We build compact axes for packing and handling machines, and need our own AC servo motor for them: 80 mm frame, 1000 W, without a brake.
It runs on our existing drive and cables and bolts to machines already in the field.

1. Output: 3.18 N m continuous at 3000 rpm, 11.13 N m peak, 6000 rpm at most, both ways, and smooth at low speed.
2. Drive: three-phase, 220 V, 6.3 A continuous, 20.9 A peak.
3. Position: absolute, 131,072 steps a turn. Whole turns are counted with power off, from a cell in the cable.
4. Mounting: 80 mm square flange, 70 h7 pilot 3 mm high, four M6 socket-head bolts on a 90 mm circle.
5. Shaft: 19 h6, ending 35 mm ahead of the flange, with a shoulder 30.5 mm behind the tip, a 6 x 6 x 22 mm key and an M6 end thread.
6. Room: at most 125 mm behind the mounting face and 100 mm high over the connectors. At most 3 kg.
7. Shaft loads: 392 N across the tip and 147 N pushing in, together, for 10,000 hours at 3000 rpm.
8. Surroundings: IP67 with both plugs in; full load in a 40 °C room on a 300 x 300 x 12 mm metal plate; transport at -30 °C.
9. Plugs: the power plug takes four blades 3.4 mm apart and two M2 screws 24.4 mm apart. Its brake ways stay empty here. The encoder plug takes seven pins and two M2 screws 18.2 mm apart.
10. Service: the encoder must be reachable without disturbing the shaft.
11. Volume and cost: 40,000 a year, at a works cost of 60 dollars or less.
12. Our shop: we are motor builders. Our tool room can't handle tools with more than four side slides, and wires are soldered by hand, so an iron must reach every wire's joint.

**Design reasoning**

**What the drive allows**

Rated torque at rated current asks for 3.18 / 6.3 = 0.50 N m/A, and peak torque for 11.13 / 20.9 = 0.53 N m/A. Speed pulls the other way, because more torque per ampere also means more volts per turn. A 45 mm stack would make 34 V per 1000 rpm between lines. At 6000 rpm that is 204 V, just under the drive's 220 V. The torque constant would then be about 0.57 N m/A cold and 0.52 hot.

That would cover the rated point before friction and iron loss. At peak current the iron saturates, though, and I estimate 11.2 N m cold but only 10.1 N m hot, 1.0 N m short. The stack is therefore 50 mm long. The extra 5 mm and some 0.2 kg stay within both limits. It makes an estimated 10.1 x 50 / 45 = 11.2 N m hot, so close to 11.13 that it must be measured on a hot motor.

The torque constant rises to about 0.63 N m/A cold and 0.58 hot, and the voltage rises with it. A cold motor makes 204 x 50 / 45 = 227 V at 6000 rpm, more than the drive's 220 V, so before release the existing drive must be shown to weaken the field there.

**The bolt heads set the stator's diameter**

An M6 socket head is 10 mm across. On a 90 mm circle its inner edge lies 40 mm from the axis. The housing therefore has four corner channels with floors at 39.7 mm. A 76 mm stator leaves 1.7 mm of wall there, and 1.4 mm at the undercut by the stack's shoulder.

The rotor is 49 mm across in a 50 mm bore, so the air gap is 0.5 mm. With the 50 mm stack, rated torque needs a shear in the gap of 3.18 / (2π x 0.0245² x 0.050) = 17 kPa, which is reasonable for a closed motor without a fan.

**Twelve teeth wound one at a time**

A one-piece stator would be wound by a needle through the slot mouths. These are 1.8 mm wide, about twice the 0.94 mm enamelled wire, so there is no room for a needle. Wider mouths would cost torque and smoothness. I split the stator into twelve single teeth, wind each in the open and then close the ring. Each segment is a stack of 100 stamped, interlocked 0.5 mm sheets. Tongues and grooves locate the segments, and laser seams on the outside join them.

Each coil has 32 turns of 0.85 mm copper, four coils to a phase in star. Rated current gives 6.3 / 0.567 = 11 A/mm², and a loss of 3 x 6.3² x 0.51 = 61 W before the copper warms. Moulded PPS caps insulate the tooth ends, and aramid tape lines the slots.

Twenty-four coil ends joined by hand would be slow and easy to mix up. They go into a ring-shaped circuit board on the caps' pegs instead, and are soldered on the bench.

**A rotor without cogging steps**

Ten poles against twelve teeth cog 60 times a turn, every 6 degrees. The magnets stand in two rows staggered by 3 degrees, half a period, so the main ripple of one row cancels the other's. Their crowned tops soften the rest.

At 6000 rpm each 6.2 g magnet pulls outward with 0.0062 x 0.0225 x 628² = 55 N. Ten in a row load the 0.3 mm glass-fibre band to 550 / 2π = 88 N, or 12 MPa. A brass ring at each end closes the rows and gives metal for balancing. Each magnet is glued to the sheets under it and, with its end face, to the ring beside it.

**Housing: one casting**

An extruded body would need a separate front flange, with its own screws, seal and machining. The cost aim decides for one die-cast A380 piece with the flange on it. Four diagonal slides form its outside, which is the tool room's limit. The bores are turned. Grey iron would hold the stator better when warm, but the casting has about 0.14 litre of metal, so iron adds some 0.6 kg and leaves no margin to the 3 kg limit.

The housing is shrunk on the stator with 0.04 mm of grip. Aluminium outgrows steel by about 9 millionths per kelvin, so the grip is gone after 0.04 / (76 x 0.000009) = 58 K of warming. Retaining compound carries the torque from there: 11.13 N m at 38 mm radius is 293 N, over some 10,000 mm².

**Shaft and bearings under the belt's pull**

The bearing centres are 77.5 mm apart, and the tip is 48.5 mm ahead of the front one. The front bearing carries 392 x 126 / 77.5 = 637 N and the rear one 245 N.

A bearing with a 20 mm bore would limit the seal track to 20 mm, and leave the customer's hub a shoulder only 0.5 mm high. The 6005, with its 25 mm bore, passes untouched over a 22 mm track. At a rating of 10.1 kN it lasts about 22,000 hours. The rear 6202 also takes the thrust, 147 N plus 90 N from the wave washer, and lasts about 17,000 hours.

The rear bearing is the fixed one, clamped by a plate, and the front one floats. Fixed at the front, the encoder's gap would shift by about 0.05 mm over 70 K.

The shaft is C45, turned and ground, with an induction-hardened seal track. Its weakest loaded section is the 18.4 mm relief at the nose: 392 x 30.5 / 612 = 20 MPa. Peak torque adds 9 MPa of shear. Even trebled for the notch, both make only 76 MPa, against some 250 MPa of fatigue strength. The key's side bears about 27 MPa at peak torque. The thrust reaches the housing through four M2.5 shield screws, at 59 N each.

**An encoder on the motor's own bearings**

A closed encoder with its own bearings is around 35 mm long. Behind the rear shield, at 98 mm, it would end at 133 mm, past the limit. A magnet on the shaft's end and an angle chip on a 35 mm board fit under an 18 mm cover, and cost less than an optical disc with its centring. The magnet's face stands 2.2 mm from the board, which leaves about 1 mm to the chip.

Two screws at 0 and 195 degrees let the board fit at one angle only. Two low-power latches count whole turns on the cable's cell. Neither chip nor latches are in the model yet.

**Sockets, wires and seals**

The height limit leaves 20 mm above the frame, too little for a terminal box. One socket sits directly on the housing and the other on the encoder's cover, both moulded in PBT round their contacts. Three 0.75 mm² leads come soldered to the power socket and are joined to the ring through the open rear. The earth blade is screwed straight on bare housing metal and stands 0.5 mm ahead of the others, so it meets the plug first. Seven thin wires with a spare loop run from the encoder board to its socket.

A fluororubber lip seal closes the shaft; its track runs at 6.9 m/s at top speed. Two O-rings seal shield and cover, a silicone gasket lies under each socket, and a silicone ring seals the encoder plug. The power plug must bring its own seal.

**Order of assembly and service**

The wound stator drops into the hot housing. Earth lug and power socket follow, and the leads are soldered. The rotor, with both bearings and the shield, goes in between centres, so that its magnets can't pull it onto the teeth. Magnet hub, encoder and cover come next, then shaft seal and key.

Four screws free the cover, and the shield stays put. No motor lead is fixed to the shield, and the encoder's wires unplug, so the rotor comes out without unsoldering.

**Check against the brief**

- Rated torque, 40 °C room: to be tested. I estimate 130 °C in the winding, which is class F, and 110 °C at the encoder, whose parts are rated for 125 °C. That is a thin margin, and no sensor sits in the winding, so the drive's overload limit must be set from this test.
- Peak torque: to be tested on a hot motor. I estimate 11.2 N m hot, only 0.1 N m above the need, and 11.2 x 50 / 45 = 12.4 N m cold. If it falls short, the stack must grow.
- 6000 rpm: missed with a cold motor until the existing drive is shown to weaken the field, as 227 V is 7 V more than it gives. Hot, 209 V leaves 11 V for the drops in winding and drive, still to be worked out. Torque there is small, and is to be tested too.
- Smooth running: to be tested.
- Drive current: to be tested. Rated torque takes 3.18 / 0.58 = 5.5 A hot, which leaves 0.8 A for friction and iron loss.
- Position and turn count: to be tested, once the circuit is matched to the existing drive's protocol. Turns are lost if the cell is missing.
- Flange, shaft and plug interfaces: met at the brief's sizes, with a 70 x 3 mm pilot, a 90 mm bolt circle, the shoulder at 35 - 4.5 = 30.5 mm and plug screws at 24.4 and 18.2 mm. The existing plugs must still be tried on.
- Size: met, 116 of 125 mm long and 88 of 100 mm high.
- Mass: met by estimate, under 2.8 of 3 kg (sheets 1.0, housing and shaft 0.8, copper and magnets 0.4, the rest 0.4); to be weighed.
- Shaft loads and life: met by calculation for strength and bearing fatigue, 17,000 hours at the weaker bearing against 10,000. The life of grease and lip seal in the heat is to be tested.
- IP67: to be tested, once the existing power plug is known to have a seal.
- Transport at -30 °C: to be tested. The thin corners bear an estimated 125 MPa even at -40 °C, against a yield of 160 MPa. Each 0.01 mm more grip adds some 15 MPa, so its tolerance must be set first.
- Encoder access: met, by the cover's four screws.
- Shop limits: met, with four slides at most and every wire's joint in the open.
- Cost: not costed. Quotes for 40,000 a year must show the 60 dollars before release. The one-piece housing, the circuit-board ring and the magnetic encoder serve it.

design.py (build123d, millimetres) builds the pieces and their assembly, and ends with product, the parts list, where each made piece names the folder of its shop programs. Its other words: bodies: what moves as one, the first standing still; joins: how the copies of a body hold; joints: a tree, each at 0 in the pose drawn; flexible: thin and springy; cables: drawn only; order: each copy with the way it comes from, and how far; show: about six seconds of the product at work; stands: false if it is held, hung or bolted down; mounted: what a wall, door or bench holds; in_place: wound, tied or threaded where it sits; carries: the load of its use; yearly: how many are made in a year; spec: the ratings, loads, sizes and flows of such a product; drives: what moves each axis; tools: tool points with their payload. Part 1 of 2:

FILE: design.py
"""AC servo motor, 80 mm frame, 1000 W, 3.18 N m at 3000 rpm, with a 17-bit magnetic absolute encoder; no brake; IP67 with both plugs in.

Round pieces are drawn with z along the shaft, pointing to the rear, and y up. A size that ends in _AT is a depth behind the mounting face.
"""

import math

from build123d import *


# Frame and mounting face (80 mm servo flange: pilot 70 h7, four M6 bolts on a 90 circle)
FRAME = 80
LAND = 49.5  # width of each flat between the corner channels
LAND_R, CHANNEL_R, CHANNELS_ACROSS = 3.5, 4, 79.4  # the channels clear the 10 mm heads of ISO 4762 M6
FLANGE_T, FLANGE_CHAMFER, FLANGE_R, FLANGE_ROOT_R = 7.5, 8, 2, 1
BOLT_CIRCLE, BOLT_HOLE, BOLT_SEAT = 90, 7, 11
PILOT_D, PILOT_H = 70, 3
POCKET_R, POCKET_W, POCKET_ARC, POCKET_DEPTH = 26, 9, 54, 6  # four cast pockets in the pilot
LUG_CORE_R, LUG_CORE_ANGLE, LUG_CORE_D, LUG_CORE_DEPTH = 41, 14, 4.5, 5.5  # eight cored holes in the mounting face, under the body's corners
HOUSING_L, SHIELD_T, COVER_T, BODY_L = 93, 5, 5.5, 116
SHIELD_AT = HOUSING_L
COVER_AT = SHIELD_AT + SHIELD_T
SCREW_CIRCLE, COVER_ANGLE, SHIELD_ANGLE = 85, 30, 60
FRAME_SCREW_D, FRAME_SCREW_CLEAR, SHIELD_SCREW_L, COVER_SCREW_L, WASHER_D, WASHER_T = 2.5, 2.9, 12, 10, 5.2, 0.6
M3_CLEAR, M2_CLEAR = 3.4, 2.3
CAST_DRAFT, MOULD_DRAFT = 3, 1
LEAD_IN, RAMP_L = 0.5, 1.1  # a chamfer, and the length of the ramps that squeeze the O-rings

# Stator: twelve single-tooth segments
TEETH, FIRST_TOOTH = 12, 25  # a slot lies under the power socket
STATOR_D, STATOR_BORE, STACK_AT = 76, 50, 27
SHEET, SHEETS = 0.5, 100
STACK_L = SHEET * SHEETS
HALF_PITCH = 180 / TEETH
TOOTH_W, YOKE_X, TIP_W, TIP_ROOT_X, TIP_SLOPE = 6.2, 33.7, 11.2, 26.2, 20
TONGUE_R, TONGUE_RADIUS, NOTCH_R, WELD_RELIEF = 0.7, 36.3, 0.8, 0.35
LOCK_D, LOCK_H = 1.2, 0.25  # half-sheared pegs that interlock the sheets
STATOR_LOCKS = [(36.3, 2.5), (36.3, -2.5), (29, 0)]

# Insulation of a tooth: 2.5 of creepage from the wire to earthed metal (IEC 60664-1, 250 V)
NARROW_SHEETS, SKIRT_T, SKIRT_L, SKIRT_GRIP, SKIRT_LEAD_IN = 4, 0.8, 1.9, 0.02, 0.2  # the outer sheets at each end are cut back for the insulator's skirts
CAP_T, CAP_R, CAP_H, CAP_DRAFT, CAP_BORE, CAP_FLANGE_T, CAP_FLANGE_WS = 1.5, 1, 6.5, 0.6, 50.2, 1, (10, 17.6)
PILLAR_T, PILLAR_W, PILLAR_H, PEG_D, PEG_H = 1.8, 8.4, 7.2, 1.6, 2.9  # the pillar holds the coil's ends and carries the connection ring
NARROW_W, NARROW_X = TOOTH_W - 2 * SKIRT_T, YOKE_X + CAP_FLANGE_T
PEG_X = YOKE_X + PILLAR_T / 2
LINER, LINER_LAP, LINER_FLAPS = 0.2, 0.5, (2.2, 2.8)  # tape in the slots; it covers the skirts, and its flaps are folded over the finished coil
SEPARATOR_T, SEPARATOR_R0, SEPARATOR_R1 = 0.25, 26.4, 34.7

# Winding
WIRE_D, ENAMELLED_D, LAYERS = 0.85, 0.94, (7, 7, 7, 7, 4)  # IEC 60317 grade 2; where the layers cross on the saddle they stand 4.7 high, between flanges of 5
TURNS = sum(LAYERS)
TAIL_X, TAIL_Y, TAIL_GROOVE, TAIL_BEND_R, TAIL_PROUD = 34.2, 2.8, 0.9, 0.6, 0.7
RING_D, RING_BORE, RING_T, RING_TAIL_HOLE, RING_LEAD_HOLE, PEG_PLAY = 72, 51.5, 1.6, 1.2, 1.4, 0.15
RING_AT = STACK_AT + STACK_L + PILLAR_H
LEAD_ANGLES, LEAD_PAD_R = (70, 160, 130), 33  # U, V and W land over slots, clear of the end turns
LEAD_NOTCH_ANGLE, LEAD_NOTCH_W, LEAD_NOTCH_DEPTH = 100, 8.4, 2.5

# Rotor: ten poles in two staggered rows
POLES, SKEW = 10, 3
CORE_FLAT, CORE_BORE, RIB_H = 21.2, 24, 0.5
ROTOR_LOCK_R, ROTOR_LOCKS = 17, 5
MAGNET_W, MAGNET_T, MAGNET_EDGE, MAGNET_L = 12.8, 3, 1.85, 24.9
BAND_T, BALANCE_T = 0.3, 3
MAGNETS_D = 2 * (CORE_FLAT + MAGNET_T)
BALANCE_AT = (STACK_AT - BALANCE_T, STACK_AT + STACK_L)

# Bearings and seals (bore, outside, width, inner ring's shoulder)
FRONT_BEARING, REAR_BEARING = (25, 47, 12, 32), (15, 35, 11, 21.4)
FRONT_BEARING_AT, REAR_BEARING_AT = 7.5, 85.5
SEAT_GRIP, SEAT_PLAY, CORE_GRIP, SHRINK_GRIP = 0.012, 0.02, 0.04, 0.04  # on the diameter
WAVE_D, WAVE_BORE, WAVE_T, WAVE_H = 46.6, 39.2, 0.6, 2.2
SEAL_BORE, SEAL_D, SEAL_W, SEAL_STOP_D, SEAL_STOP_T = 22, 35, 7, 31, 1.2
WAVE_AT = FRONT_BEARING_AT - WAVE_H
SEAL_AT = WAVE_AT - SEAL_STOP_T - SEAL_W + 0.2
CORD, GROOVE_W, SHIELD_RING_D, COVER_RING_D = 1.5, 2, 74, 65
GROOVE_LAND, RING_STRETCH = 0.9, 2  # each O-ring's free bore is this much under its groove, 3 % of stretch; they are drawn as fitted
PLATE_D, PLATE_BORE, PLATE_T, PLATE_SCREW_R, PLATE_SCREW_ANGLE = 49, 30, 3, 21.5, 90
BEARING_PROUD = 0.15  # of the shield's hub, so that the plate clamps the outer ring at any width within its tolerance

# Shaft (19 h6 with a DIN 6885 keyway and an M6 end)
SHAFT_D, SHAFT_OUT, NOSE_AT = 19, 35, -4.5  # the customer's hub stops on the square shoulder at the nose
TRACK_END_AT = 4.5  # the seal's track is smaller than the front bearing's bore, which passes over it untouched
COLLAR_D, SPACER_D, STUB_D, SHAFT_END_AT = 29, 20, 14, 101
KEY_W, KEY_L, KEY_FROM_TIP, KEYWAY_DEPTH = 6, 22, 3, 3.5
RELIEF_W, RELIEF_DEPTH = 1.5, 0.3  # at each ground shoulder
KEYWAY_W = KEY_W - 0.03  # P9
END_THREAD, END_DEPTH = 6, 15
CENTRE_DS = (7, 6.6)  # 60 degree countersinks at the tip and at the rear end, for the grinder's centres

# Inside of the housing
MOUTH_D, CORE_DRAFT, CAVITY_D, FLOOR_AT = 76.4, 1.1, 72.4, 7
HUB_D, HUB_END_AT = 52.4, 19
UNDERCUT, UNDERCUT_W = 0.3, 2.4  # clears the corner of the stack at its shoulder
RIB_T, HOUSING_RIB_H = 2.5, 10
WELL_R, WELL_W, WELL_L, WELL_AT = 32, 7, 9, 2  # wells core the floor between the pilot's pockets
SHIELD_THREAD_DEPTH = 8
DOWEL_D, DOWEL_L, DOWEL_OUT, DOWEL_XY = 2.5, 6, 2.5, (16.5, -37.4)
DOWEL_TIGHT, DOWEL_FREE, DOWEL_TIGHT_DEPTH = DOWEL_D - 0.02, DOWEL_D + 0.1, 4.5

# Rear shield
SPIGOT_H, SPIGOT_BORE, SPIGOT_PLAY = 4, 70.8, 0.05
SHIELD_FLOOR, SHIELD_WEB, SHIELD_HUB_D, BOSS_D, SHIELD_RIB_H = 3, 2.5, 41, 7, 3
REAR_SPIGOT_D, REAR_SPIGOT_BORE, ENCODER_SEAT_D, ENCODER_PILOT_D = 67.1, 61, 35, 20
SHOULDER_D, SHOULDER_RELIEF = 30, 0.5
ENCODER_SEAT_AT = COVER_AT + SPIGOT_H

# Encoder cover
COVER_H = BODY_L - COVER_AT
DRUM_D, DRUM_DRAFT, DRUM_EDGE_R, COVER_WALL, COVER_PARTING, COVER_EDGE_R = 71.4, 1.5, 1.2, 2, 4.5, 0.6
DRUM_ROOT_R, TOWER_ROOT_R = 0.6, 1
COVER_BORE = 67.3
NOTCH_X, NOTCH_Y, NOTCH_FILLET = 17.3, 33.2, 3  # the lugs over the shield screws are cut back to here
TOWER_X, TOWER_W, TOWER_TOP = 13.5, 23.4, 42
TOWER_D = COVER_H - COVER_PARTING
DIMPLE_D, DIMPLE_DEPTH, GATE_D = 3.4, 0.5, 1.6
DUCT_W, DUCT_D = 11, 8.8
TOWER_POCKET_W, TOWER_POCKET_D, TOWER_POCKET_DEPTHS = 2.6, 5, (5.5, 12)
CORING_R, CORING_W, CORING_DEPTH = 36.3, 2, 3.5  # groove under the flange

# Encoder
HUB_AF, HUB_H, HUB_PILOT_D, HUB_PILOT_L, HUB_THREAD, HUB_STUD_L = 10, 5.3, 6, 3, 5, 10
HUB_PILOT_DEPTH, HUB_THREAD_DEPTH = HUB_PILOT_L + 1, HUB_STUD_L + 2
HUB_NECK_D, HUB_NECK_L, HUB_PILOT_PLAY, MAGNET_PLAY = 3.9, 1.6, 0.03, 0.05
SENSOR_MAGNET_D, SENSOR_MAGNET_T = 6, 2.5
CARRIER_D, CARRIER_BORE, CARRIER_H, CARRIER_WALL, CARRIER_FLOOR, CARRIER_SPIGOT = 38, 17, 6.5, 2.2, 1.6, 1.5
FENCE_H, FENCE_W, CARRIER_BOSS_D, CARRIER_PLAY, FENCE_PLAY = 3, 11, 5.4, 0.22, 0.3
BOARD_D, BOARD_T, BOARD_SCREW_R, BOARD_HOLE = 35, 1, 14.5, 2.2
BOARD_SCREW_ANGLES = (0, 195)  # not opposite, so that carrier and board fit one way only
BOARD_AT = ENCODER_SEAT_AT + CARRIER_H
HEADER_W, HEADER_L, HEADER_H, HEADER_Y, PLUG_L = 9, 4.25, 2.9, 12.5, 2  # seven ways at 1 mm, on the JST SH footprint

# Sockets: x across, y toward the flange, z up from the seat
BASE_T, POST_W, POST_L, POST_H = 2, 4.4, 4.6, 1.7
INSERT_D, INSERT_THREAD, INSERT_L = 3, 2, 3
GASKET_W, GASKET_T, GASKET_GROOVE = 1, 1.5, 1.2
POWER_X, POWER_AT, PAD_H = -8.3, 80.3, 1.2
POWER_BASE, POWER_BASE_R, POWER_SCREWS, POWER_POST_X = (29, 21), 1.5, (24, 16), 12.2
POWER_SHROUD, POWER_SHROUD_R, POWER_SHROUD_H, POWER_WALL = (16.3, 13), 1.2, 3.8, 1.1
POWER_FOOT_R, CELL_WALL, CELL_DROP, CELL_RIB_Y = 0.4, 0.8, 1.2, 2.6
CONTACT_PITCH, CONTACT_Y, CONTACT_W, CONTACT_T, CONTACT_TOP, CONTACT_TAIL = 3.4, -1.8, 2.4, 0.5, 4.7, 3.2
WINDOW, WINDOW_XY, WINDOW_R, POWER_GASKET = (12.6, 8.9), (1.7, -2.85), 2.2, (18, 17.6)
COMB_T, COMB_H, COMB_DRAFT, COMB_FRONT_Y, COMB_REAR_Y = 0.9, 4.5, 0.6, 0.6, -4.5  # ribs between the soldered tails
SOCKET_BOSS_D, SOCKET_BOSS_H, SOCKET_BOSS_PLAY = 3.2, 1.2, 0.2  # bosses locate the socket and keep its screw holes blind
SOCKET_SCREW_D, SOCKET_SCREW_L, SOCKET_THREAD_DEPTH, SOCKET_HOLE_DEPTH = 2, 3, 2.9, 3.5
EARTH_XY, EARTH_POCKET_D, EARTH_POCKET_DEPTH = (-4.9, 4.6), 6.3, 1.6  # the earth screw stands under the socket, inside the gasket
EARTH_SLOT_X, EARTH_SLOT_Y, EARTH_SLOT_W = -6, -3.2, 4
LUG_D, LUG_HOLE, LUG_BEND_R, LUG_PLAY, LUG_AHEAD = 6, 3.1, 0.5, 0.05, 0.5  # the earth blade stands ahead of the others, so that it meets the plug first
EARTH_SCREW_D, EARTH_SCREW_L, EARTH_WASHER_T, EARTH_RECESS_DS, EARTH_RECESS_DEPTH = 3, 4, 0.5, (5.6, 3.4), 1.2
SIGNAL_AT = BODY_L - TOWER_D / 2
SIGNAL_BASE, SIGNAL_BASE_R, SIGNAL_SCREWS, SIGNAL_POST_X = (23.2, TOWER_D), 1, (18, 9.2), 9.1
SIGNAL_SHROUD, SIGNAL_SHROUD_R, SIGNAL_SHROUD_H, SIGNAL_WALL = (11.8, 7), 2, 4, 1.4
SIGNAL_KEY = 1.8  # both rear corners inside the shroud are filled to the rim, so that a reversed plug stays out
SIGNAL_GASKET, SIGNAL_SCREW_D, SIGNAL_SCREW_L, SIGNAL_PILOT_D, SIGNAL_PILOT_DEPTH = (12.4, 10.2), 1.7, 7, 1.35, 5.8
GREEN_CORD, GREEN_Z, GREEN_GROOVE = 1, 3.6, 0.55
PIN_PITCH, PIN_W, PIN_T, PIN_TOP, PIN_TAIL = 2, 0.8, 0.4, 5.3, 2.5

CONTACT_XS, EARTH_X = [CONTACT_PITCH * k for k in (1.5, 0.5, -0.5)], -1.5 * CONTACT_PITCH  # U, V, W, and earth
PIN_XYS = [(PIN_PITCH * k / 2, PIN_PITCH / 2 * (1 if k % 2 else -1)) for k in range(-3, 4)]
TOOTH_ANGLES = [FIRST_TOOTH + 2 * HALF_PITCH * k for k in range(TEETH)]
PITCH = {2: 0.4, 2.5: 0.45, 3: 0.5, 5: 0.8, 6: 1}  # ISO metric coarse


def tan(degrees):
    return math.tan(math.radians(degrees))


def turn(x, y, degrees):
    """The point x, y turned about the axis."""
    c, s = math.cos(math.radians(degrees)), math.sin(math.radians(degrees))
    return x * c - y * s, x * s + y * c


def circle_of(radius, count, start):
    return [turn(radius, 0, start + 360 * k / count) for k in range(count)]


def corners(size):
    return [(sx * size[0] / 2, sy * size[1] / 2) for sx, sy in ((1, 1), (-1, 1), (-1, -1), (1, -1))]


def section(*points):
    """Half of a round piece, as radius and z."""
    with BuildSketch(Plane.XZ) as half:
        with BuildLine():
            Polyline(*points, close=True)
        make_face()
    return half.sketch


def rounded(size, radius, grow=0, at=(0, 0, 0)):
    """A rectangle with round corners, grown all round."""
    with BuildSketch(Plane(at)) as shape:
        RectangleRounded(size[0] + 2 * grow, size[1] + 2 * grow, radius + grow)
    return shape.sketch


def drafted(sketch, amount, angle):
    """A sketch extruded with its walls leaning in by angle."""
    solids = []
    for face in sketch.faces():
        way = face.normal_at() * math.copysign(1, amount)
        with BuildPart() as body:
            extrude(face, amount=amount)
            draft([wall for wall in body.faces() if abs(wall.normal_at().dot(way)) < 0.1], Plane(face.center(), z_dir=way), angle)
        solids += body.solids()
    return Part(solids)


def discs(d, points, plane=Plane.XY):
    with BuildSketch(plane) as spots:
        with Locations(*points):
            Circle(d / 2)
    return spots.sketch


def drill_depth(d, depth):
    """A blind thread is drilled three pitches deeper."""
    return depth + 3 * PITCH[d]


def blind_hole(d, depth, tapped=False):
    """A drilled hole with its point, going down from z = 0; a thread is drawn at its major diameter."""
    core, floor = ((d - PITCH[d]) / 2, drill_depth(d, depth)) if tapped else (d / 2, depth)
    thread = [(d / 2, 0), (d / 2, -depth), (core, -depth)] if tapped else [(core, 0)]
    with BuildPart() as hole:
        revolve(section((0, 0), *thread, (core, -floor), (0, -floor - core * tan(20))))
    return hole.part


def frame_outline(notched=False):
    """The square frame with its four corner channels; notched: with one lug at each corner cut back."""
    half, land = FRAME / 2, LAND / 2
    foot = CHANNELS_ACROSS / math.sqrt(2) - land
    if notched:
        corner = [(half, land, LAND_R), (foot, land, CHANNEL_R), (foot + land - NOTCH_Y, NOTCH_Y, NOTCH_FILLET), (NOTCH_X, NOTCH_Y, NOTCH_FILLET), (NOTCH_X, half, NOTCH_FILLET)]
    else:
        corner = [(half, land, LAND_R), (foot, land, CHANNEL_R), (land, foot, CHANNEL_R), (land, half, LAND_R)]
    points = [(turn(x, y, 90 * k), r) for k in range(4) for x, y, r in corner]
    with BuildSketch() as outline:
        Polygon(*[p for p, _ in points], align=None)
        for point, radius in points:
            fillet(outline.vertices().sort_by_distance((*point, 0))[0], radius)
    return outline.sketch


def flange_outline():
    with BuildSketch() as outline:
        Rectangle(FRAME, FRAME)
        chamfer(outline.vertices(), FLANGE_CHAMFER)
        fillet(outline.vertices(), FLANGE_R)
    return outline.sketch


# The socket's seat on the housing, in the housing's coordinates
POWER_SEAT = Plane((POWER_X, FRAME / 2 + PAD_H, POWER_AT), x_dir=(1, 0, 0), z_dir=(0, 1, 0))
# The top of the tower, in the cover's coordinates
SIGNAL_SEAT = Plane((TOWER_X, TOWER_TOP, SIGNAL_AT - COVER_AT), x_dir=(1, 0, 0), z_dir=(0, 1, 0))


BOARD_SCREWS = [turn(BOARD_SCREW_R, 0, angle) for angle in BOARD_SCREW_ANGLES]


def housing_outside():
    """Flange, body and socket pad as four diagonal slides form them; the flange's back is flat, for the bolts' heads."""
    body = frame_outline()
    with BuildPart() as shell:
        Box(2 * FRAME, 2 * FRAME, FLANGE_T, align=(Align.CENTER, Align.CENTER, Align.MIN))
        extrude(body, amount=2 * FLANGE_T)
        fillet(shell.faces().filter_by(Plane.XY).sort_by(Axis.Z)[1].inner_wires()[0].edges(), FLANGE_ROOT_R)
        extrude(flange_outline(), amount=HOUSING_L, mode=Mode.INTERSECT)
        extrude(discs(BOLT_SEAT, circle_of(BOLT_CIRCLE / 2, 4, 45), Plane.XY.offset(FLANGE_T)), amount=HOUSING_L, mode=Mode.SUBTRACT)
        extrude(body, amount=HOUSING_L)
        extrude(POWER_SEAT * rounded(POWER_BASE, POWER_BASE_R), amount=-PAD_H - 1)
    return shell.part


def pilot_pockets(start):
    """Four kidney-shaped pockets, from their floor out to z = start."""
    floor = POCKET_DEPTH - PILOT_H
    with BuildPart() as pockets:
        for k in range(4):
            for z, width in ((floor, POCKET_W - 2 * POCKET_DEPTH * tan(5)), (start, POCKET_W - 2 * (start + PILOT_H) * tan(5))):
                with BuildSketch(Plane.XY.offset(z)):
                    SlotArc(Edge.make_circle(POCKET_R, start_angle=90 * k - POCKET_ARC / 2, end_angle=90 * k + POCKET_ARC / 2), width)
            loft()
    return pockets.part


def lug_cores():
    spots = [spot for side in (-1, 1) for spot in circle_of(LUG_CORE_R, 4, 45 + side * LUG_CORE_ANGLE)]
    return drafted(discs(LUG_CORE_D, spots, Plane.XY.offset(-1)), LUG_CORE_DEPTH + 1, 5)


def housing_room(end):
    """The cored room round the bearing hub, with its four ribs and four wells, from the floor to z = end."""
    hub_root = HUB_D / 2 + (HUB_END_AT - FLOOR_AT) * tan(CAST_DRAFT)
    wall = lambda z: CAVITY_D / 2 + (z - FLOOR_AT) * tan(CORE_DRAFT)
    with BuildPart() as room:
        revolve(section((0, HUB_END_AT), (HUB_D / 2, HUB_END_AT), (hub_root, FLOOR_AT), (wall(FLOOR_AT), FLOOR_AT), (wall(end), end), (0, end)))
        fillet(room.edges().group_by(Axis.Z)[0], 1.5)
        with BuildSketch(Plane.XY.offset(FLOOR_AT + HOUSING_RIB_H), mode=Mode.PRIVATE) as ribs:
            with PolarLocations((HUB_D + CAVITY_D) / 4, 4):
                Rectangle((CAVITY_D - HUB_D) / 2 + 4, RIB_T)
        add(drafted(ribs.sketch, -HOUSING_RIB_H - 1, -CAST_DRAFT), mode=Mode.SUBTRACT)
        with BuildSketch(Plane.XY.offset(FLOOR_AT + 1), mode=Mode.PRIVATE) as wells:
            with PolarLocations(WELL_R, 4, 45):
                SlotOverall(WELL_L, WELL_W, rotation=90)
        add(drafted(wells.sketch, WELL_AT - FLOOR_AT - 1, 2 * CAST_DRAFT))
    return room.part


# Turned bores of the housing, as radius and depth: from the rear, and from the front
STATOR_SEAT_R, BEARING_SEAT_R = (STATOR_D - SHRINK_GRIP) / 2, (FRONT_BEARING[1] + SEAT_PLAY) / 2
STATOR_SEAT = [(MOUTH_D / 2 + LEAD_IN, HOUSING_L), (MOUTH_D / 2, HOUSING_L - RAMP_L), (MOUTH_D / 2, STACK_AT + STACK_L + 1.5), (STATOR_SEAT_R, STACK_AT + STACK_L + 0.5),
               (STATOR_SEAT_R, STACK_AT + UNDERCUT_W), (STATOR_SEAT_R + UNDERCUT, STACK_AT + UNDERCUT_W / 2), (STATOR_SEAT_R + UNDERCUT, STACK_AT)]
BEARING_SEAT = [(BEARING_SEAT_R + LEAD_IN, HUB_END_AT), (BEARING_SEAT_R, HUB_END_AT - LEAD_IN), (BEARING_SEAT_R, WAVE_AT), (SEAL_STOP_D / 2, WAVE_AT)]
SEAL_SEAT = [(SEAL_D / 2 + 0.3, -PILOT_H), (SEAL_D / 2, 0.8 - PILOT_H), (SEAL_D / 2, SEAL_AT + SEAL_W), (SEAL_STOP_D / 2, SEAL_AT + SEAL_W)]


def make_housing():
    with BuildPart() as housing:
        add(housing_outside())
        revolve(section((0, 0), (0, -PILOT_H), (PILOT_D / 2 - LEAD_IN, -PILOT_H), (PILOT_D / 2, LEAD_IN - PILOT_H), (PILOT_D / 2, 0)))
        add(pilot_pockets(-PILOT_H - 1), mode=Mode.SUBTRACT)
        add(lug_cores(), mode=Mode.SUBTRACT)
        add(housing_room(HOUSING_L), mode=Mode.SUBTRACT)
        revolve(section((0, HOUSING_L), *STATOR_SEAT, (0, STACK_AT)), mode=Mode.SUBTRACT)
        revolve(section((0, HUB_END_AT), *BEARING_SEAT, *SEAL_SEAT[::-1], (0, -PILOT_H)), mode=Mode.SUBTRACT)
        with BuildSketch():
            with Locations(*circle_of(BOLT_CIRCLE / 2, 4, 45)):
                Circle(BOLT_HOLE / 2)
        extrude(amount=FLANGE_T + 1, mode=Mode.SUBTRACT)
        with Locations(*[(x, y, HOUSING_L) for x, y in circle_of(SCREW_CIRCLE / 2, 4, SHIELD_ANGLE)]):
            add(blind_hole(FRAME_SCREW_D, SHIELD_THREAD_DEPTH, tapped=True), mode=Mode.SUBTRACT)
        with Locations((*DOWEL_XY, HOUSING_L)):
            add(blind_hole(DOWEL_TIGHT, DOWEL_TIGHT_DEPTH), mode=Mode.SUBTRACT)
        # Under the power socket: the window for the leads, the bare seat of the earth lug, and four bosses with blind flat-bottomed holes
        extrude(POWER_SEAT * rounded(WINDOW, WINDOW_R, at=(*WINDOW_XY, 0)), amount=-9, mode=Mode.SUBTRACT)
        with BuildSketch(POWER_SEAT):
            with Locations(EARTH_XY):
                Circle(EARTH_POCKET_D / 2)
            with Locations((EARTH_SLOT_X, (EARTH_SLOT_Y + EARTH_XY[1]) / 2)):
                SlotCenterToCenter(EARTH_XY[1] - EARTH_SLOT_Y, EARTH_SLOT_W, rotation=90)
        extrude(amount=-EARTH_POCKET_DEPTH, mode=Mode.SUBTRACT)
        extrude(discs(EARTH_SCREW_D, [EARTH_XY], POWER_SEAT), amount=-9, mode=Mode.SUBTRACT)  # M3
        extrude(discs(SOCKET_BOSS_D, corners(POWER_SCREWS), POWER_SEAT), amount=SOCKET_BOSS_H)
        for d, depth in ((SOCKET_SCREW_D, SOCKET_THREAD_DEPTH), (SOCKET_SCREW_D - PITCH[SOCKET_SCREW_D], SOCKET_HOLE_DEPTH)):
            extrude(discs(d, corners(POWER_SCREWS), POWER_SEAT.offset(SOCKET_BOSS_H)), amount=-depth, mode=Mode.SUBTRACT)
    return housing.part


# Turned faces of the shield, as radius and z from its joint face
SPIGOT_R = (MOUTH_D - SPIGOT_PLAY) / 2
SHIELD_HUB_END, SHIELD_SHOULDER = REAR_BEARING_AT + BEARING_PROUD - SHIELD_AT, REAR_BEARING_AT + REAR_BEARING[2] - SHIELD_AT
SHIELD_BACK = SHIELD_T + SPIGOT_H
SHIELD_BORE = [(REAR_BEARING[1] / 2 + LEAD_IN, SHIELD_HUB_END), (REAR_BEARING[1] / 2, SHIELD_HUB_END + LEAD_IN), (REAR_BEARING[1] / 2, SHIELD_SHOULDER), (SHOULDER_D / 2, SHIELD_SHOULDER),
               (SHOULDER_D / 2 - SHOULDER_RELIEF, SHIELD_SHOULDER + SHOULDER_RELIEF), (ENCODER_PILOT_D / 2, SHIELD_SHOULDER + SHOULDER_RELIEF), (ENCODER_PILOT_D / 2, SHIELD_BACK)]


def spigot(radius, groove_d, foot, way):
    """Outline of a spigot with its O-ring groove and lead-in, from its foot to its tip."""
    steps = [(radius, 0), (radius, GROOVE_LAND), (groove_d / 2, GROOVE_LAND), (groove_d / 2, GROOVE_LAND + GROOVE_W), (radius, GROOVE_LAND + GROOVE_W), (radius, SPIGOT_H - LEAD_IN), (radius - 0.3, SPIGOT_H)]
    return [(r, foot + way * z) for r, z in steps]


def shield_rooms(stock=0):
    """What the die leaves hollow: the room round the bearing hub, with its bosses and ribs, and the recess round the encoder seat."""
    lean = tan(CAST_DRAFT)
    front, back, web = SHIELD_HUB_END - stock, SHIELD_BACK + stock, SHIELD_FLOOR + SHIELD_WEB
    hub = lambda z: SHIELD_HUB_D / 2 + (z - SHIELD_HUB_END) * lean
    rim = lambda z: SPIGOT_BORE / 2 - (z + SPIGOT_H) * lean
    with BuildPart() as rooms:
        revolve(section((hub(front), front), (hub(SHIELD_FLOOR), SHIELD_FLOOR), (rim(SHIELD_FLOOR), SHIELD_FLOOR), (rim(front), front)))
        fillet(rooms.edges().group_by(Axis.Z)[-1], 1)
        bosses = discs(BOSS_D - 2 * stock * lean, circle_of(PLATE_SCREW_R, 3, PLATE_SCREW_ANGLE), Plane.XY.offset(front))
        add(drafted(bosses, web - front, -CAST_DRAFT), mode=Mode.SUBTRACT)
        with BuildSketch(Plane.XY.offset(SHIELD_FLOOR - SHIELD_RIB_H), mode=Mode.PRIVATE) as ribs:
            with PolarLocations((PLATE_SCREW_R + SPIGOT_BORE / 2) / 2 + 1, 3, PLATE_SCREW_ANGLE):
                Rectangle(SPIGOT_BORE / 2 - PLATE_SCREW_R, RIB_T)
        add(drafted(ribs.sketch, SHIELD_RIB_H + 1, -2 * CAST_DRAFT), mode=Mode.SUBTRACT)
        flare = lambda z: (SHIELD_BACK - z) * tan(2 * CAST_DRAFT)
        revolve(section((ENCODER_SEAT_D / 2 + flare(back), back), (ENCODER_SEAT_D / 2 + flare(web), web), (REAR_SPIGOT_BORE / 2 - flare(web), web), (REAR_SPIGOT_BORE / 2 - flare(back), back)))
        fillet(rooms.edges().filter_by_position(Axis.Z, web - 0.1, web + 0.1), 0.8)
    return rooms.part


def make_rear_shield():
    with BuildPart() as shield:
        add(drafted(frame_outline(), SHIELD_T, MOULD_DRAFT))
        inside = (SPIGOT_BORE + SHIELD_HUB_D) / 4
        revolve(section((0, SHIELD_HUB_END), (inside, SHIELD_HUB_END), (inside, -SPIGOT_H), *spigot(SPIGOT_R, SHIELD_RING_D, 0, -1)[::-1], *spigot(REAR_SPIGOT_D / 2, COVER_RING_D, SHIELD_T, 1), (0, SHIELD_BACK)))
        add(shield_rooms(), mode=Mode.SUBTRACT)
        revolve(section((0, SHIELD_HUB_END), *SHIELD_BORE, (0, SHIELD_BACK)), mode=Mode.SUBTRACT)
        with Locations(*circle_of(SCREW_CIRCLE / 2, 4, SHIELD_ANGLE)):
            Hole(FRAME_SCREW_CLEAR / 2)
        with Locations(*circle_of(SCREW_CIRCLE / 2, 4, COVER_ANGLE)):
            Hole(FRAME_SCREW_D / 2)  # tapped
        with Locations(*circle_of(PLATE_SCREW_R, 3, PLATE_SCREW_ANGLE)):
            Hole(M3_CLEAR / 2)
        with Locations(*BOARD_SCREWS):
            Hole(2 / 2)  # M2
        with Locations(DOWEL_XY):
            Hole(DOWEL_FREE / 2)
    return shield.part


def cover_outside():
    """Flange, drum and tower, with the gate's dimple."""
    parting = Plane.XY.offset(COVER_PARTING)
    with BuildPart() as shell:
        with BuildSketch(parting, mode=Mode.PRIVATE) as drum:
            Circle(DRUM_D / 2)
            with Locations((TOWER_X, 0)):
                Rectangle(TOWER_W, 2 * TOWER_TOP, align=(Align.CENTER, Align.MIN))
            fillet(drum.vertices().filter_by_position(Axis.Y, 1, TOWER_TOP), TOWER_ROOT_R)
        add(drafted(drum.sketch, TOWER_D, DRUM_DRAFT))
        fillet(shell.edges().group_by(Axis.Z)[-1], DRUM_EDGE_R)
        with BuildPart(mode=Mode.PRIVATE) as root:  # the blend at the foot of drum and tower
            add(shell.part)
            extrude(discs(3 * FRAME, [(0, 0)], parting), amount=COVER_T - COVER_PARTING)
            fillet(root.faces().filter_by(Plane.XY).sort_by(Axis.Z)[1].inner_wires()[0].edges(), DRUM_ROOT_R)
            add(drafted(parting * offset(frame_outline(notched=True), -COVER_EDGE_R - 0.1, mode=Mode.PRIVATE), TOWER_D / 2, MOULD_DRAFT), mode=Mode.INTERSECT)
        add(root.part)
        split(bisect_by=SIGNAL_SEAT, keep=Keep.BOTTOM)
        with BuildPart() as flange:
            add(drafted(parting * frame_outline(notched=True), COVER_T - COVER_PARTING, MOULD_DRAFT))
            fillet(flange.edges().group_by(Axis.Z)[-1], COVER_EDGE_R)
            add(drafted(parting * frame_outline(notched=True), -COVER_PARTING, MOULD_DRAFT))
        floor = COVER_H - DIMPLE_DEPTH
        revolve(section((GATE_D / 2, COVER_H), (GATE_D / 2 + 0.05, floor), (DIMPLE_D / 2 - DIMPLE_DEPTH, floor), (DIMPLE_D / 2, COVER_H)), mode=Mode.SUBTRACT)
    return shell.part


def cover_room():
    """The inside of the drum, and the groove that cores the flange"""
    top, r = COVER_H - COVER_WALL, COVER_BORE / 2
    with BuildPart() as room:
        revolve(section((0, 0), (r + LEAD_IN, 0), (r, RAMP_L), (r - 0.04, COVER_PARTING), (r - 0.04 - (top - COVER_PARTING) * tan(DRUM_DRAFT), top), (0, top)))
        fillet(room.edges().group_by(Axis.Z)[-1], 1)
        lean = CORING_DEPTH * tan(2 * MOULD_DRAFT)
        revolve(section((CORING_R - CORING_W / 2, 0), (CORING_R + CORING_W / 2, 0), (CORING_R + CORING_W / 2 - lean, CORING_DEPTH), (CORING_R - CORING_W / 2 + lean, CORING_DEPTH)))
    return room.part


def tower_hollows():
    """The duct for the harness, two pockets and four pilot holes"""
    with BuildPart() as hollows:
        add(drafted(SIGNAL_SEAT * rounded((DUCT_W, DUCT_D), 1.5), -17, MOULD_DRAFT))
        for side, depth in zip((-1, 1), TOWER_POCKET_DEPTHS):
            add(drafted(SIGNAL_SEAT * rounded((TOWER_POCKET_W, TOWER_POCKET_D), 0.8, at=(side * (SIGNAL_POST_X - 0.5), 0, 0)), -depth, MOULD_DRAFT))
        with BuildSketch(SIGNAL_SEAT):
            with Locations(*corners(SIGNAL_SCREWS)):
                Circle(SIGNAL_PILOT_D / 2)
        extrude(amount=-SIGNAL_PILOT_DEPTH)
    return hollows.part


def cover_holes():
    with BuildPart() as holes:
        add(drafted(discs(FRAME_SCREW_CLEAR + 0.1, circle_of(SCREW_CIRCLE / 2, 4, COVER_ANGLE)), COVER_T, 0.6))
    return holes.part


def make_encoder_cover():
    with BuildPart() as cover:
        add(cover_outside())
        add(cover_room(), mode=Mode.SUBTRACT)
        add(tower_hollows(), mode=Mode.SUBTRACT)
        add(cover_holes(), mode=Mode.SUBTRACT)
    return cover.part


# The shaft's ground diameters, shoulders and keyway
FRONT_SEAT_D, CORE_SEAT_D, REAR_SEAT_D = FRONT_BEARING[0] + SEAT_GRIP, CORE_BORE + CORE_GRIP, REAR_BEARING[0] + SEAT_GRIP
COLLAR_AT, CORE_END_AT = FRONT_BEARING_AT + FRONT_BEARING[2], BALANCE_AT[1] + BALANCE_T + 1
STUB_AT = REAR_BEARING_AT + REAR_BEARING[2] + 1
KEYWAY = Plane((0, SHAFT_D / 2 - KEYWAY_DEPTH, KEY_FROM_TIP + KEY_L / 2 - SHAFT_OUT), x_dir=(0, 0, 1), z_dir=(0, 1, 0))
RELIEFS = [(SHAFT_D, NOSE_AT - RELIEF_W), (FRONT_BEARING[0], COLLAR_AT - RELIEF_W), (CORE_BORE, BALANCE_AT[0]), (REAR_BEARING[0], REAR_BEARING_AT)]  # diameter, depth at which each begins


def shaft_outline(stock=0):
    """Radius and depth from the tip to the rear end; stock is left on the ground diameters."""
    out, track, front, core, rear = (d / 2 + stock for d in (SHAFT_D, SEAL_BORE, FRONT_SEAT_D, CORE_SEAT_D, REAR_SEAT_D))
    return [(SHAFT_D / 2 - 1, -SHAFT_OUT), (out, 1 + stock - SHAFT_OUT), (out, NOSE_AT), (track - 0.3, NOSE_AT), (track, NOSE_AT + 1), (track, TRACK_END_AT), (front, FRONT_BEARING_AT - 0.3),
            (front, COLLAR_AT), (COLLAR_D / 2, COLLAR_AT), (COLLAR_D / 2, BALANCE_AT[0]),
            (core, BALANCE_AT[0]), (core, CORE_END_AT - 1 - 2.5 * stock), (CORE_SEAT_D / 2 - 0.4, CORE_END_AT), (SPACER_D / 2, CORE_END_AT), (SPACER_D / 2, REAR_BEARING_AT),
            (rear, REAR_BEARING_AT), (rear, STUB_AT - 1 - 2 * stock), (STUB_D / 2, STUB_AT), (STUB_D / 2, SHAFT_END_AT - LEAD_IN), (STUB_D / 2 - LEAD_IN, SHAFT_END_AT)]


def make_shaft():
    with BuildPart() as shaft:
        revolve(section((0, -SHAFT_OUT), *shaft_outline(), (0, SHAFT_END_AT)))
        for d, depth in RELIEFS:
            revolve(section((d / 2 - RELIEF_DEPTH, depth), (d, depth), (d, depth + RELIEF_W), (d / 2 - RELIEF_DEPTH, depth + RELIEF_W)), mode=Mode.SUBTRACT)
        with Locations(Location((0, 0, -SHAFT_OUT), (180, 0, 0))):
            add(blind_hole(END_THREAD, END_DEPTH, tapped=True), mode=Mode.SUBTRACT)
        with Locations((0, 0, SHAFT_END_AT)):
            add(blind_hole(HUB_THREAD, HUB_THREAD_DEPTH, tapped=True), mode=Mode.SUBTRACT)
        with Locations((0, 0, SHAFT_END_AT)):
            Hole(HUB_PILOT_D / 2, HUB_PILOT_DEPTH)
        for d, end, inward in zip(CENTRE_DS, (-SHAFT_OUT, SHAFT_END_AT), (1, -1)):
            revolve(section((0, end), (d / 2, end), (0, end + inward * d / 2 / tan(30))), mode=Mode.SUBTRACT)
        with BuildSketch(KEYWAY):
            SlotOverall(KEY_L, KEYWAY_W)
        extrude(amount=KEY_W, mode=Mode.SUBTRACT)
    return shaft.part


def tip_underside(y):
    """The point of the tooth tip's sloping back that lies y from the tooth's middle."""
    return TIP_ROOT_X - (abs(y) - TOOTH_W / 2) * tan(TIP_SLOPE), y


def stator_outline(narrow=False):
    """One tooth along x, with its piece of the yoke; narrow: without tips, and cut back along tooth and yoke."""
    r, bore = STATOR_D / 2, STATOR_BORE / 2
    relief = math.degrees(WELD_RELIEF / r)
    half, yoke = (NARROW_W / 2, NARROW_X) if narrow else (TIP_W / 2, YOKE_X)
    tip = math.sqrt(bore**2 - half**2)
    flank = [(yoke, half)] if narrow else [tip_underside(half), tip_underside(TOOTH_W / 2), (yoke, TOOTH_W / 2)]
    edge = [(tip, half), *flank, (yoke, yoke * tan(HALF_PITCH)), turn(r - WELD_RELIEF, 0, HALF_PITCH), turn(r, 0, HALF_PITCH - relief)]
    with BuildSketch() as tooth:
        with BuildLine():
            for side in (1, -1):
                Polyline(*[(x, side * y) for x, y in edge])
            CenterArc((0, 0), r, relief - HALF_PITCH, 2 * (HALF_PITCH - relief))
            ThreePointArc((tip, half), (bore, 0), (tip, -half))
        make_face()
        with Locations(turn(TONGUE_RADIUS, 0, HALF_PITCH)):
            Circle(TONGUE_R)
        with Locations(turn(TONGUE_RADIUS, 0, -HALF_PITCH)):
            Circle(TONGUE_R + 0.02, mode=Mode.SUBTRACT)
        with Locations((r, 0)):
            Circle(NOTCH_R, mode=Mode.SUBTRACT)
    return tooth.sketch


def rotor_outline():
    """A flat for each magnet, with a rib between each two."""
    with BuildSketch() as core:
        Polygon(*rotor_corners(), align=None)
        Circle(CORE_BORE / 2, mode=Mode.SUBTRACT)
    return core.sketch


def rotor_corners():
    side = MAGNET_W / 2 + 0.1
    pole = [(CORE_FLAT + RIB_H, -side), (CORE_FLAT, -side), (CORE_FLAT, side), (CORE_FLAT + RIB_H, side)]
    return [turn(x, y, 360 * k / POLES) for k in range(POLES) for x, y in pole]


def lamination(outline, locks, last):
    """One sheet, with pegs that grip in the pits of the next; the last of a stack has holes for them."""
    with BuildPart() as sheet:
        extrude(outline, amount=SHEET, dir=(0, 0, 1))
        with BuildSketch(mode=Mode.PRIVATE) as spots:
            with Locations(*locks):
                Circle(LOCK_D / 2)
        if not last:
            extrude(spots.sketch, amount=SHEET + LOCK_H)
        extrude(spots.sketch, amount=SHEET if last else LOCK_H, mode=Mode.SUBTRACT)
    return sheet.part


def make_stator_lamination():
    return lamination(stator_outline(), STATOR_LOCKS, last=False)


def make_stator_narrow_lamination():
    return lamination(stator_outline(narrow=True), STATOR_LOCKS, last=False)


def make_stator_end_lamination():
    return lamination(stator_outline(narrow=True), STATOR_LOCKS, last=True)


def make_rotor_lamination():
    return lamination(rotor_outline(), circle_of(ROTOR_LOCK_R, ROTOR_LOCKS, 0), last=False)


def make_rotor_end_lamination():
    return lamination(rotor_outline(), circle_of(ROTOR_LOCK_R, ROTOR_LOCKS, 0), last=True)


def slot_edge(x):
    """How far from the tooth's middle the separator's face lies, at x along the tooth."""
    return x * tan(HALF_PITCH) - SEPARATOR_T / 2 / math.cos(math.radians(HALF_PITCH))


def make_tooth_insulator():
    """It caps one end of a tooth: a saddle for the wire between two flanges, skirts that grip the narrow sheets, and a pillar with a peg and two grooves."""
    inner, grip = CAP_FLANGE_WS[0] / 2, (NARROW_W - SKIRT_GRIP) / 2
    with BuildPart() as cap:
        with BuildSketch(mode=Mode.PRIVATE) as flanges:
            Polygon((0, -inner), tip_underside(-inner), tip_underside(-TOOTH_W / 2), tip_underside(TOOTH_W / 2), tip_underside(inner), (0, inner), align=None)
            Circle(CAP_BORE / 2, mode=Mode.SUBTRACT)
            with Locations((YOKE_X + CAP_FLANGE_T / 2, 0)):
                Rectangle(CAP_FLANGE_T, CAP_FLANGE_WS[1])
        add(drafted(flanges.sketch, CAP_H, CAP_DRAFT))
        extrude(flanges.sketch, amount=SKIRT_L, dir=(0, 0, -1))
        with BuildSketch(Plane.YZ.offset(TIP_ROOT_X - 0.3)) as saddle:
            with Locations((0, -SKIRT_L)):
                Rectangle(TOOTH_W, SKIRT_L + CAP_T, align=(Align.CENTER, Align.MIN))
            fillet(saddle.vertices().group_by(Axis.Y)[-1], CAP_R)
        extrude(amount=YOKE_X - TIP_ROOT_X + 0.6)
        jaw = [(grip, 0), (grip, 3 * SKIRT_LEAD_IN - SKIRT_L), (grip + SKIRT_LEAD_IN, -SKIRT_L)]
        with BuildSketch(Plane.YZ):
            Polygon(*[(-y, z) for y, z in jaw], *jaw[::-1], align=None)
        extrude(amount=STATOR_D / 2, mode=Mode.SUBTRACT)
        with BuildSketch(mode=Mode.PRIVATE) as pillar:
            with Locations((PEG_X, 0)):
                Rectangle(PILLAR_T, PILLAR_W)
        add(drafted(pillar.sketch, PILLAR_H, CAP_DRAFT))
        with BuildSketch(Plane.XY.offset(CAP_T)):
            with Locations((TAIL_X - 1, TAIL_Y), (TAIL_X - 1, -TAIL_Y)):
                SlotCenterToCenter(2, TAIL_GROOVE)
        extrude(amount=PILLAR_H, mode=Mode.SUBTRACT)
        with BuildSketch(Plane.XZ):
            with Locations((PEG_X, PILLAR_H)):
                Polygon((0, 0), (PEG_D / 2, 0), (PEG_D / 2 - 0.02, RING_T), (PEG_D / 4, PEG_H), (0, PEG_H), align=None)
        revolve(axis=Axis((PEG_X, 0, 0), (0, 0, 1)))
    return cap.part


def make_slot_liner():
    """Tape from the reel, pressed on one side of a tooth from the slot's mouth to the seam in the yoke, with the middle of the stack at z = 0."""
    side = TOOTH_W / 2
    mouth = tip_underside((slot_edge(TIP_ROOT_X) + side * tan(TIP_SLOPE) * tan(HALF_PITCH)) / (1 + tan(TIP_SLOPE) * tan(HALF_PITCH)))  # where the tip's back, carried on, meets the separator
    on_separator = lambda x: (x, slot_edge(x))
    with BuildPart() as liner:
        with BuildSketch():
            with BuildLine():
                FilletPolyline(on_separator(mouth[0] + LINER_FLAPS[0]), mouth, (TIP_ROOT_X, side), (YOKE_X, side), on_separator(YOKE_X), on_separator(YOKE_X - LINER_FLAPS[1]), radius=2 * LINER)
                offset(amount=LINER, side=Side.LEFT)
            make_face()
        extrude(amount=STACK_L / 2 + LINER_LAP, both=True)
    return liner.part


def make_coil():
    """Five nested layers of enamelled wire, drawn as their envelope, with both ends laid in the pillar's grooves"""
    side, end, r, rise = TOOTH_W / 2 + LINER, STACK_L / 2 + CAP_T, ENAMELLED_D / 2, ENAMELLED_D * math.sin(math.radians(60))
    last = [YOKE_X - LINER - (r if k % 2 else 2 * r) for k in range(len(LAYERS))]  # the middle of each layer's wire at the yoke, and at the tip
    first = [x - (turns - 1) * ENAMELLED_D for x, turns in zip(last, LAYERS)]
    hull = [(first[0], 0), (last[1], 0), (last[3], 3), (last[4], 4), (first[4], 4), (first[3], 3), (first[2], 2)]
    with BuildPart() as coil:
        with BuildLine(Plane.YZ) as turn_path:
            FilletPolyline((side, -end), (side, end), (-side, end), (-side, -end), radius=CAP_R, close=True)
        with BuildSketch():
            Polygon(*[(x, side + r + layer * rise) for x, layer in hull], align=None)
            offset(amount=r)
        straight = turn_path.edges().sort_by(Axis.Y)[-1]
        rest = [edge for edge in turn_path.edges() if not edge.is_same(straight)]
        sweep(path=Wire([Edge.make_line((0, side, 0), (0, side, end - CAP_R)), *rest, Edge.make_line((0, side, CAP_R - end), (0, side, 0))]))
        for y, layer in ((-TAIL_Y, 0), (TAIL_Y, 3)):
            z = end + r + layer * rise
            with BuildLine() as tail:
                FilletPolyline((last[1], y, z), (TAIL_X, y, z), (TAIL_X, y, STACK_L / 2 + PILLAR_H + RING_T + TAIL_PROUD), radius=TAIL_BEND_R)
            with BuildSketch(Plane((last[1], y, z), z_dir=(1, 0, 0))):
                Circle(WIRE_D / 2)
            sweep(path=tail.wire())
    return coil.part


SEPARATOR_SIZE = (SEPARATOR_R1 - SEPARATOR_R0, STACK_L + 2 * CAP_H - 0.6)


def make_phase_separator():
    with BuildPart() as strip:
        extrude(rounded(SEPARATOR_SIZE, 1), amount=SEPARATOR_T)
    return strip.part


TAIL_HOLES = [[turn(TAIL_X, side * TAIL_Y, angle) for side in (-1, 1)] for angle in TOOTH_ANGLES]
LEAD_HOLES = [turn(LEAD_PAD_R, 0, angle) for angle in LEAD_ANGLES]


def ring_outline():
    """A notch for each insulator's peg, and a wide one for the leads."""
    with BuildSketch() as rim:
        Circle(RING_D / 2)
        with PolarLocations(PEG_X + 1, TEETH, FIRST_TOOTH):
            SlotCenterToCenter(2, PEG_D + PEG_PLAY, mode=Mode.SUBTRACT)
        with PolarLocations(RING_D / 2, 1, LEAD_NOTCH_ANGLE):
            RectangleRounded(2 * LEAD_NOTCH_DEPTH, LEAD_NOTCH_W, 1, mode=Mode.SUBTRACT)
    return rim.sketch


def make_connection_ring():
    with BuildPart() as ring:
        with BuildSketch():
            add(ring_outline())
            Circle(RING_BORE / 2, mode=Mode.SUBTRACT)
            with Locations(*[hole for pair in TAIL_HOLES for hole in pair]):
                Circle(RING_TAIL_HOLE / 2, mode=Mode.SUBTRACT)
            with Locations(*LEAD_HOLES):
                Circle(RING_LEAD_HOLE / 2, mode=Mode.SUBTRACT)
        extrude(amount=RING_T)
    return ring.part


def make_rotor_magnet():
    """Crowned, against cogging."""
    with BuildPart() as magnet:
        with BuildSketch():
            with BuildLine():
                Polyline((MAGNET_EDGE, -MAGNET_W / 2), (0, -MAGNET_W / 2), (0, MAGNET_W / 2), (MAGNET_EDGE, MAGNET_W / 2))
                ThreePointArc((MAGNET_EDGE, MAGNET_W / 2), (MAGNET_T, 0), (MAGNET_EDGE, -MAGNET_W / 2))
            make_face()
        extrude(amount=MAGNET_L)
    return magnet.part


def ring(outside, bore, height):
    with BuildPart() as plain:
        revolve(section((bore / 2, 0), (outside / 2, 0), (outside / 2, height), (bore / 2, height)))
    return plain.part


def make_magnet_band():
    return ring(MAGNETS_D + 2 * BAND_T, MAGNETS_D, STACK_L + BALANCE_T)


def make_balance_ring():
    return ring(MAGNETS_D, CORE_BORE, BALANCE_T)


def make_bearing_plate():
    with BuildPart() as plate:
        with BuildSketch():
            Circle(PLATE_D / 2)
            Circle(PLATE_BORE / 2, mode=Mode.SUBTRACT)
            with Locations(*circle_of(PLATE_SCREW_R, 3, PLATE_SCREW_ANGLE)):
                Circle(3 / 2, mode=Mode.SUBTRACT)  # M3
        extrude(amount=PLATE_T)
    return plate.part


def make_magnet_hub():
    """Its face bears on the shaft's end at z = 0; pilot and stud point to -z."""
    pilot, stud, neck = (HUB_PILOT_D - HUB_PILOT_PLAY) / 2, HUB_THREAD / 2, HUB_NECK_D / 2
    with BuildPart() as hub:
        with BuildSketch():
            RegularPolygon(HUB_AF / 2, 6, major_radius=False)
        extrude(amount=HUB_H)
        revolve(section((0, 0), (pilot, 0), (pilot, 0.3 - HUB_PILOT_L), (pilot - 0.3, -HUB_PILOT_L), (neck, -HUB_PILOT_L), (neck, -HUB_PILOT_L - HUB_NECK_L), (stud, -HUB_PILOT_L - HUB_NECK_L),
                        (stud, 0.6 - HUB_STUD_L), (stud - 0.6, -HUB_STUD_L), (0, -HUB_STUD_L)))
        with Locations((0, 0, HUB_H)):
            Hole((SENSOR_MAGNET_D + MAGNET_PLAY) / 2, SENSOR_MAGNET_T)
    return hub.part

def make_board_carrier():
    """A dish with a pilot below, two screw bosses, and three fences that guide the board."""
    r, lean = CARRIER_D / 2, tan(MOULD_DRAFT)
    top, pilot, fence = CARRIER_H + FENCE_H, (ENCODER_PILOT_D - CARRIER_PLAY) / 2, (BOARD_D + FENCE_PLAY) / 2
    with BuildPart() as carrier:
        revolve(section((CARRIER_BORE / 2, -CARRIER_SPIGOT), (pilot - 0.3, -CARRIER_SPIGOT), (pilot, 0.3 - CARRIER_SPIGOT), (pilot, 0), (r, 0), (r - top * lean, top), (fence + 0.25, top), (fence, CARRIER_H),
                        (r - CARRIER_WALL, CARRIER_H), (r - CARRIER_WALL - 0.2, CARRIER_FLOOR), (CARRIER_BORE / 2 + 0.1, CARRIER_FLOOR)))
        with BuildSketch(Plane.XY.offset(CARRIER_H)):
            Circle(r + 1)
            with PolarLocations(r, 3, 30):
                Rectangle(r, FENCE_W, mode=Mode.SUBTRACT)
        extrude(amount=FENCE_H, mode=Mode.SUBTRACT)
        add(drafted(discs(CARRIER_BOSS_D, BOARD_SCREWS, Plane.XY.offset(CARRIER_H)), CARRIER_FLOOR / 2 - CARRIER_H, -MOULD_DRAFT))
        add(drafted(discs(M2_CLEAR, BOARD_SCREWS), CARRIER_H, -0.6), mode=Mode.SUBTRACT)
    return carrier.part


def make_encoder_board():
    with BuildPart() as board:
        with BuildSketch():
            Circle(BOARD_D / 2)
            with Locations(*BOARD_SCREWS):
                Circle(BOARD_HOLE / 2, mode=Mode.SUBTRACT)
        extrude(amount=BOARD_T)
    return board.part


def socket_base(size, radius, screws, screw_hole, post_x, gasket):
    """A socket's base, with four screw holes, a post for an insert at each end, and the gasket's groove below."""
    with BuildPart() as base:
        add(drafted(rounded(size, radius), BASE_T, MOULD_DRAFT))
        for side in (-1, 1):
            add(drafted(rounded((POST_W, POST_L), 0.4, at=(side * post_x, 0, BASE_T)), POST_H, MOULD_DRAFT))
        with Locations(*corners(screws)):
            Hole(screw_hole / 2)
        with Locations((post_x, 0), (-post_x, 0)):
            Hole(INSERT_D / 2 - 0.4)
        with Locations((post_x, 0, BASE_T + POST_H), (-post_x, 0, BASE_T + POST_H)):
            Hole(INSERT_D / 2, INSERT_L)
        add(gasket_ring(gasket, GASKET_W + 0.5, GASKET_GROOVE), mode=Mode.SUBTRACT)
    return base.part


def gasket_ring(size, width, height):
    with BuildPart() as frame:
        extrude(rounded(size, 2.2, width / 2), amount=height)
        extrude(rounded(size, 2.2, -width / 2), amount=height, mode=Mode.SUBTRACT)
    return frame.part


def blade_outline(width, top, tail, anchor):
    """A flat contact along x with a pointed tip, and shoulders that anchor it in the socket's floor."""
    side = [(-tail, width / 2), (0.5, width / 2), (0.5, anchor / 2), (BASE_T - 0.5, anchor / 2), (BASE_T - 0.5, width / 2), (top - 0.6, width / 2), (top, width / 4)]
    return [(x, -y) for x, y in side] + side[::-1]


CONTACT_OUTLINE = blade_outline(CONTACT_W, CONTACT_TOP, CONTACT_TAIL, CONTACT_W + 0.8)
PIN_OUTLINE = blade_outline(PIN_W, PIN_TOP, PIN_TAIL, PIN_W + 0.4)
CONTACT_EYE_D, CONTACT_EYE_X = 1.2, 1.2 - CONTACT_TAIL
CONTACT_PLACES = [Plane((x + CONTACT_T / 2, CONTACT_Y, 0), x_dir=(0, 0, 1), z_dir=(-1, 0, 0)).location for x in CONTACT_XS]
PIN_PLACES = [Plane((x, y - PIN_T / 2, 0), x_dir=(0, 0, 1), z_dir=(0, 1, 0)).location for x, y in PIN_XYS]


def make_power_contact():
    with BuildPart() as contact:
        with BuildSketch():
            Polygon(*CONTACT_OUTLINE, align=None)
            with Locations((CONTACT_EYE_X, 0)):
                Circle(CONTACT_EYE_D / 2, mode=Mode.SUBTRACT)  # the lead is soldered in here
        extrude(amount=CONTACT_T)
    return contact.part


def make_signal_pin():
    with BuildPart() as pin:
        with BuildSketch():
            Polygon(*PIN_OUTLINE, align=None)
        extrude(amount=PIN_T)
    return pin.part


# The earth lug, in the socket's coordinates: where its bend begins, and where the blade does
LUG_BEND_X, LUG_BEND_Z = EARTH_X - CONTACT_T / 2 - LUG_BEND_R, CONTACT_T + LUG_BEND_R - EARTH_POCKET_DEPTH
LUG_BLADE_L = CONTACT_TOP + LUG_AHEAD - LUG_BEND_Z


def lug_foot():
    """A disc for the screw, still without its hole, and a leg that lies against the side of its slot."""
    back = EARTH_SLOT_X - EARTH_SLOT_W / 2 + LUG_PLAY
    with BuildSketch() as foot:
        with Locations((back, CONTACT_Y - CONTACT_W / 2)):
            Rectangle(LUG_BEND_X - back, EARTH_XY[1] - CONTACT_Y + CONTACT_W / 2, align=Align.MIN)
        fillet(foot.vertices().group_by(Axis.X)[0], CONTACT_T)
        with Locations(EARTH_XY):
            Circle(LUG_D / 2)
    return foot.sketch


def lug_blade(start):
    """The earth blade along x, with the same point as the other contacts."""
    side = [(start, CONTACT_W / 2), (start + LUG_BLADE_L - 0.6, CONTACT_W / 2), (start + LUG_BLADE_L, CONTACT_W / 4)]
    return [(x, CONTACT_Y - y) for x, y in side] + [(x, CONTACT_Y + y) for x, y in side[::-1]]


def make_earth_lug():
    """The socket's earth contact. Its foot is screwed straight on the housing, and its blade stands up through the socket's floor."""
    with BuildPart() as lug:
        with BuildSketch(Plane.XY.offset(-EARTH_POCKET_DEPTH)):
            add(lug_foot())
            with Locations(EARTH_XY):
                Circle(LUG_HOLE / 2, mode=Mode.SUBTRACT)
        extrude(amount=CONTACT_T)
        with BuildSketch(Plane((LUG_BEND_X, CONTACT_Y, CONTACT_T / 2 - EARTH_POCKET_DEPTH), x_dir=(0, 1, 0), z_dir=(1, 0, 0))):
            Rectangle(CONTACT_W, CONTACT_T)
        revolve(axis=Axis((LUG_BEND_X, 0, LUG_BEND_Z), (0, -1, 0)), revolution_arc=90)
        with BuildSketch(Plane((EARTH_X + CONTACT_T / 2, 0, 0), x_dir=(0, 0, 1), z_dir=(-1, 0, 0))):
            Polygon(*lug_blade(LUG_BEND_Z), align=None)
        extrude(amount=CONTACT_T)
    return lug.part


def socket_hollows():
    """What is hollow under the power socket: the gasket's groove, seats for the four bosses, room for the earth screw's head, and a funnel for the earth blade"""
    with BuildPart() as hollows:
        add(gasket_ring(POWER_GASKET, GASKET_W + 0.5, GASKET_GROOVE))
        extrude(discs(SOCKET_BOSS_D + SOCKET_BOSS_PLAY, corners(POWER_SCREWS)), amount=SOCKET_BOSS_H)
        with Locations(EARTH_XY):
            Cone(EARTH_RECESS_DS[0] / 2, EARTH_RECESS_DS[1] / 2, EARTH_RECESS_DEPTH, align=(Align.CENTER, Align.CENTER, Align.MIN))
        add(drafted(rounded((CONTACT_T + 0.2, CONTACT_W + 0.3), 0.1, at=(EARTH_X, CONTACT_Y, BASE_T)), -BASE_T, -10))
    return hollows.part
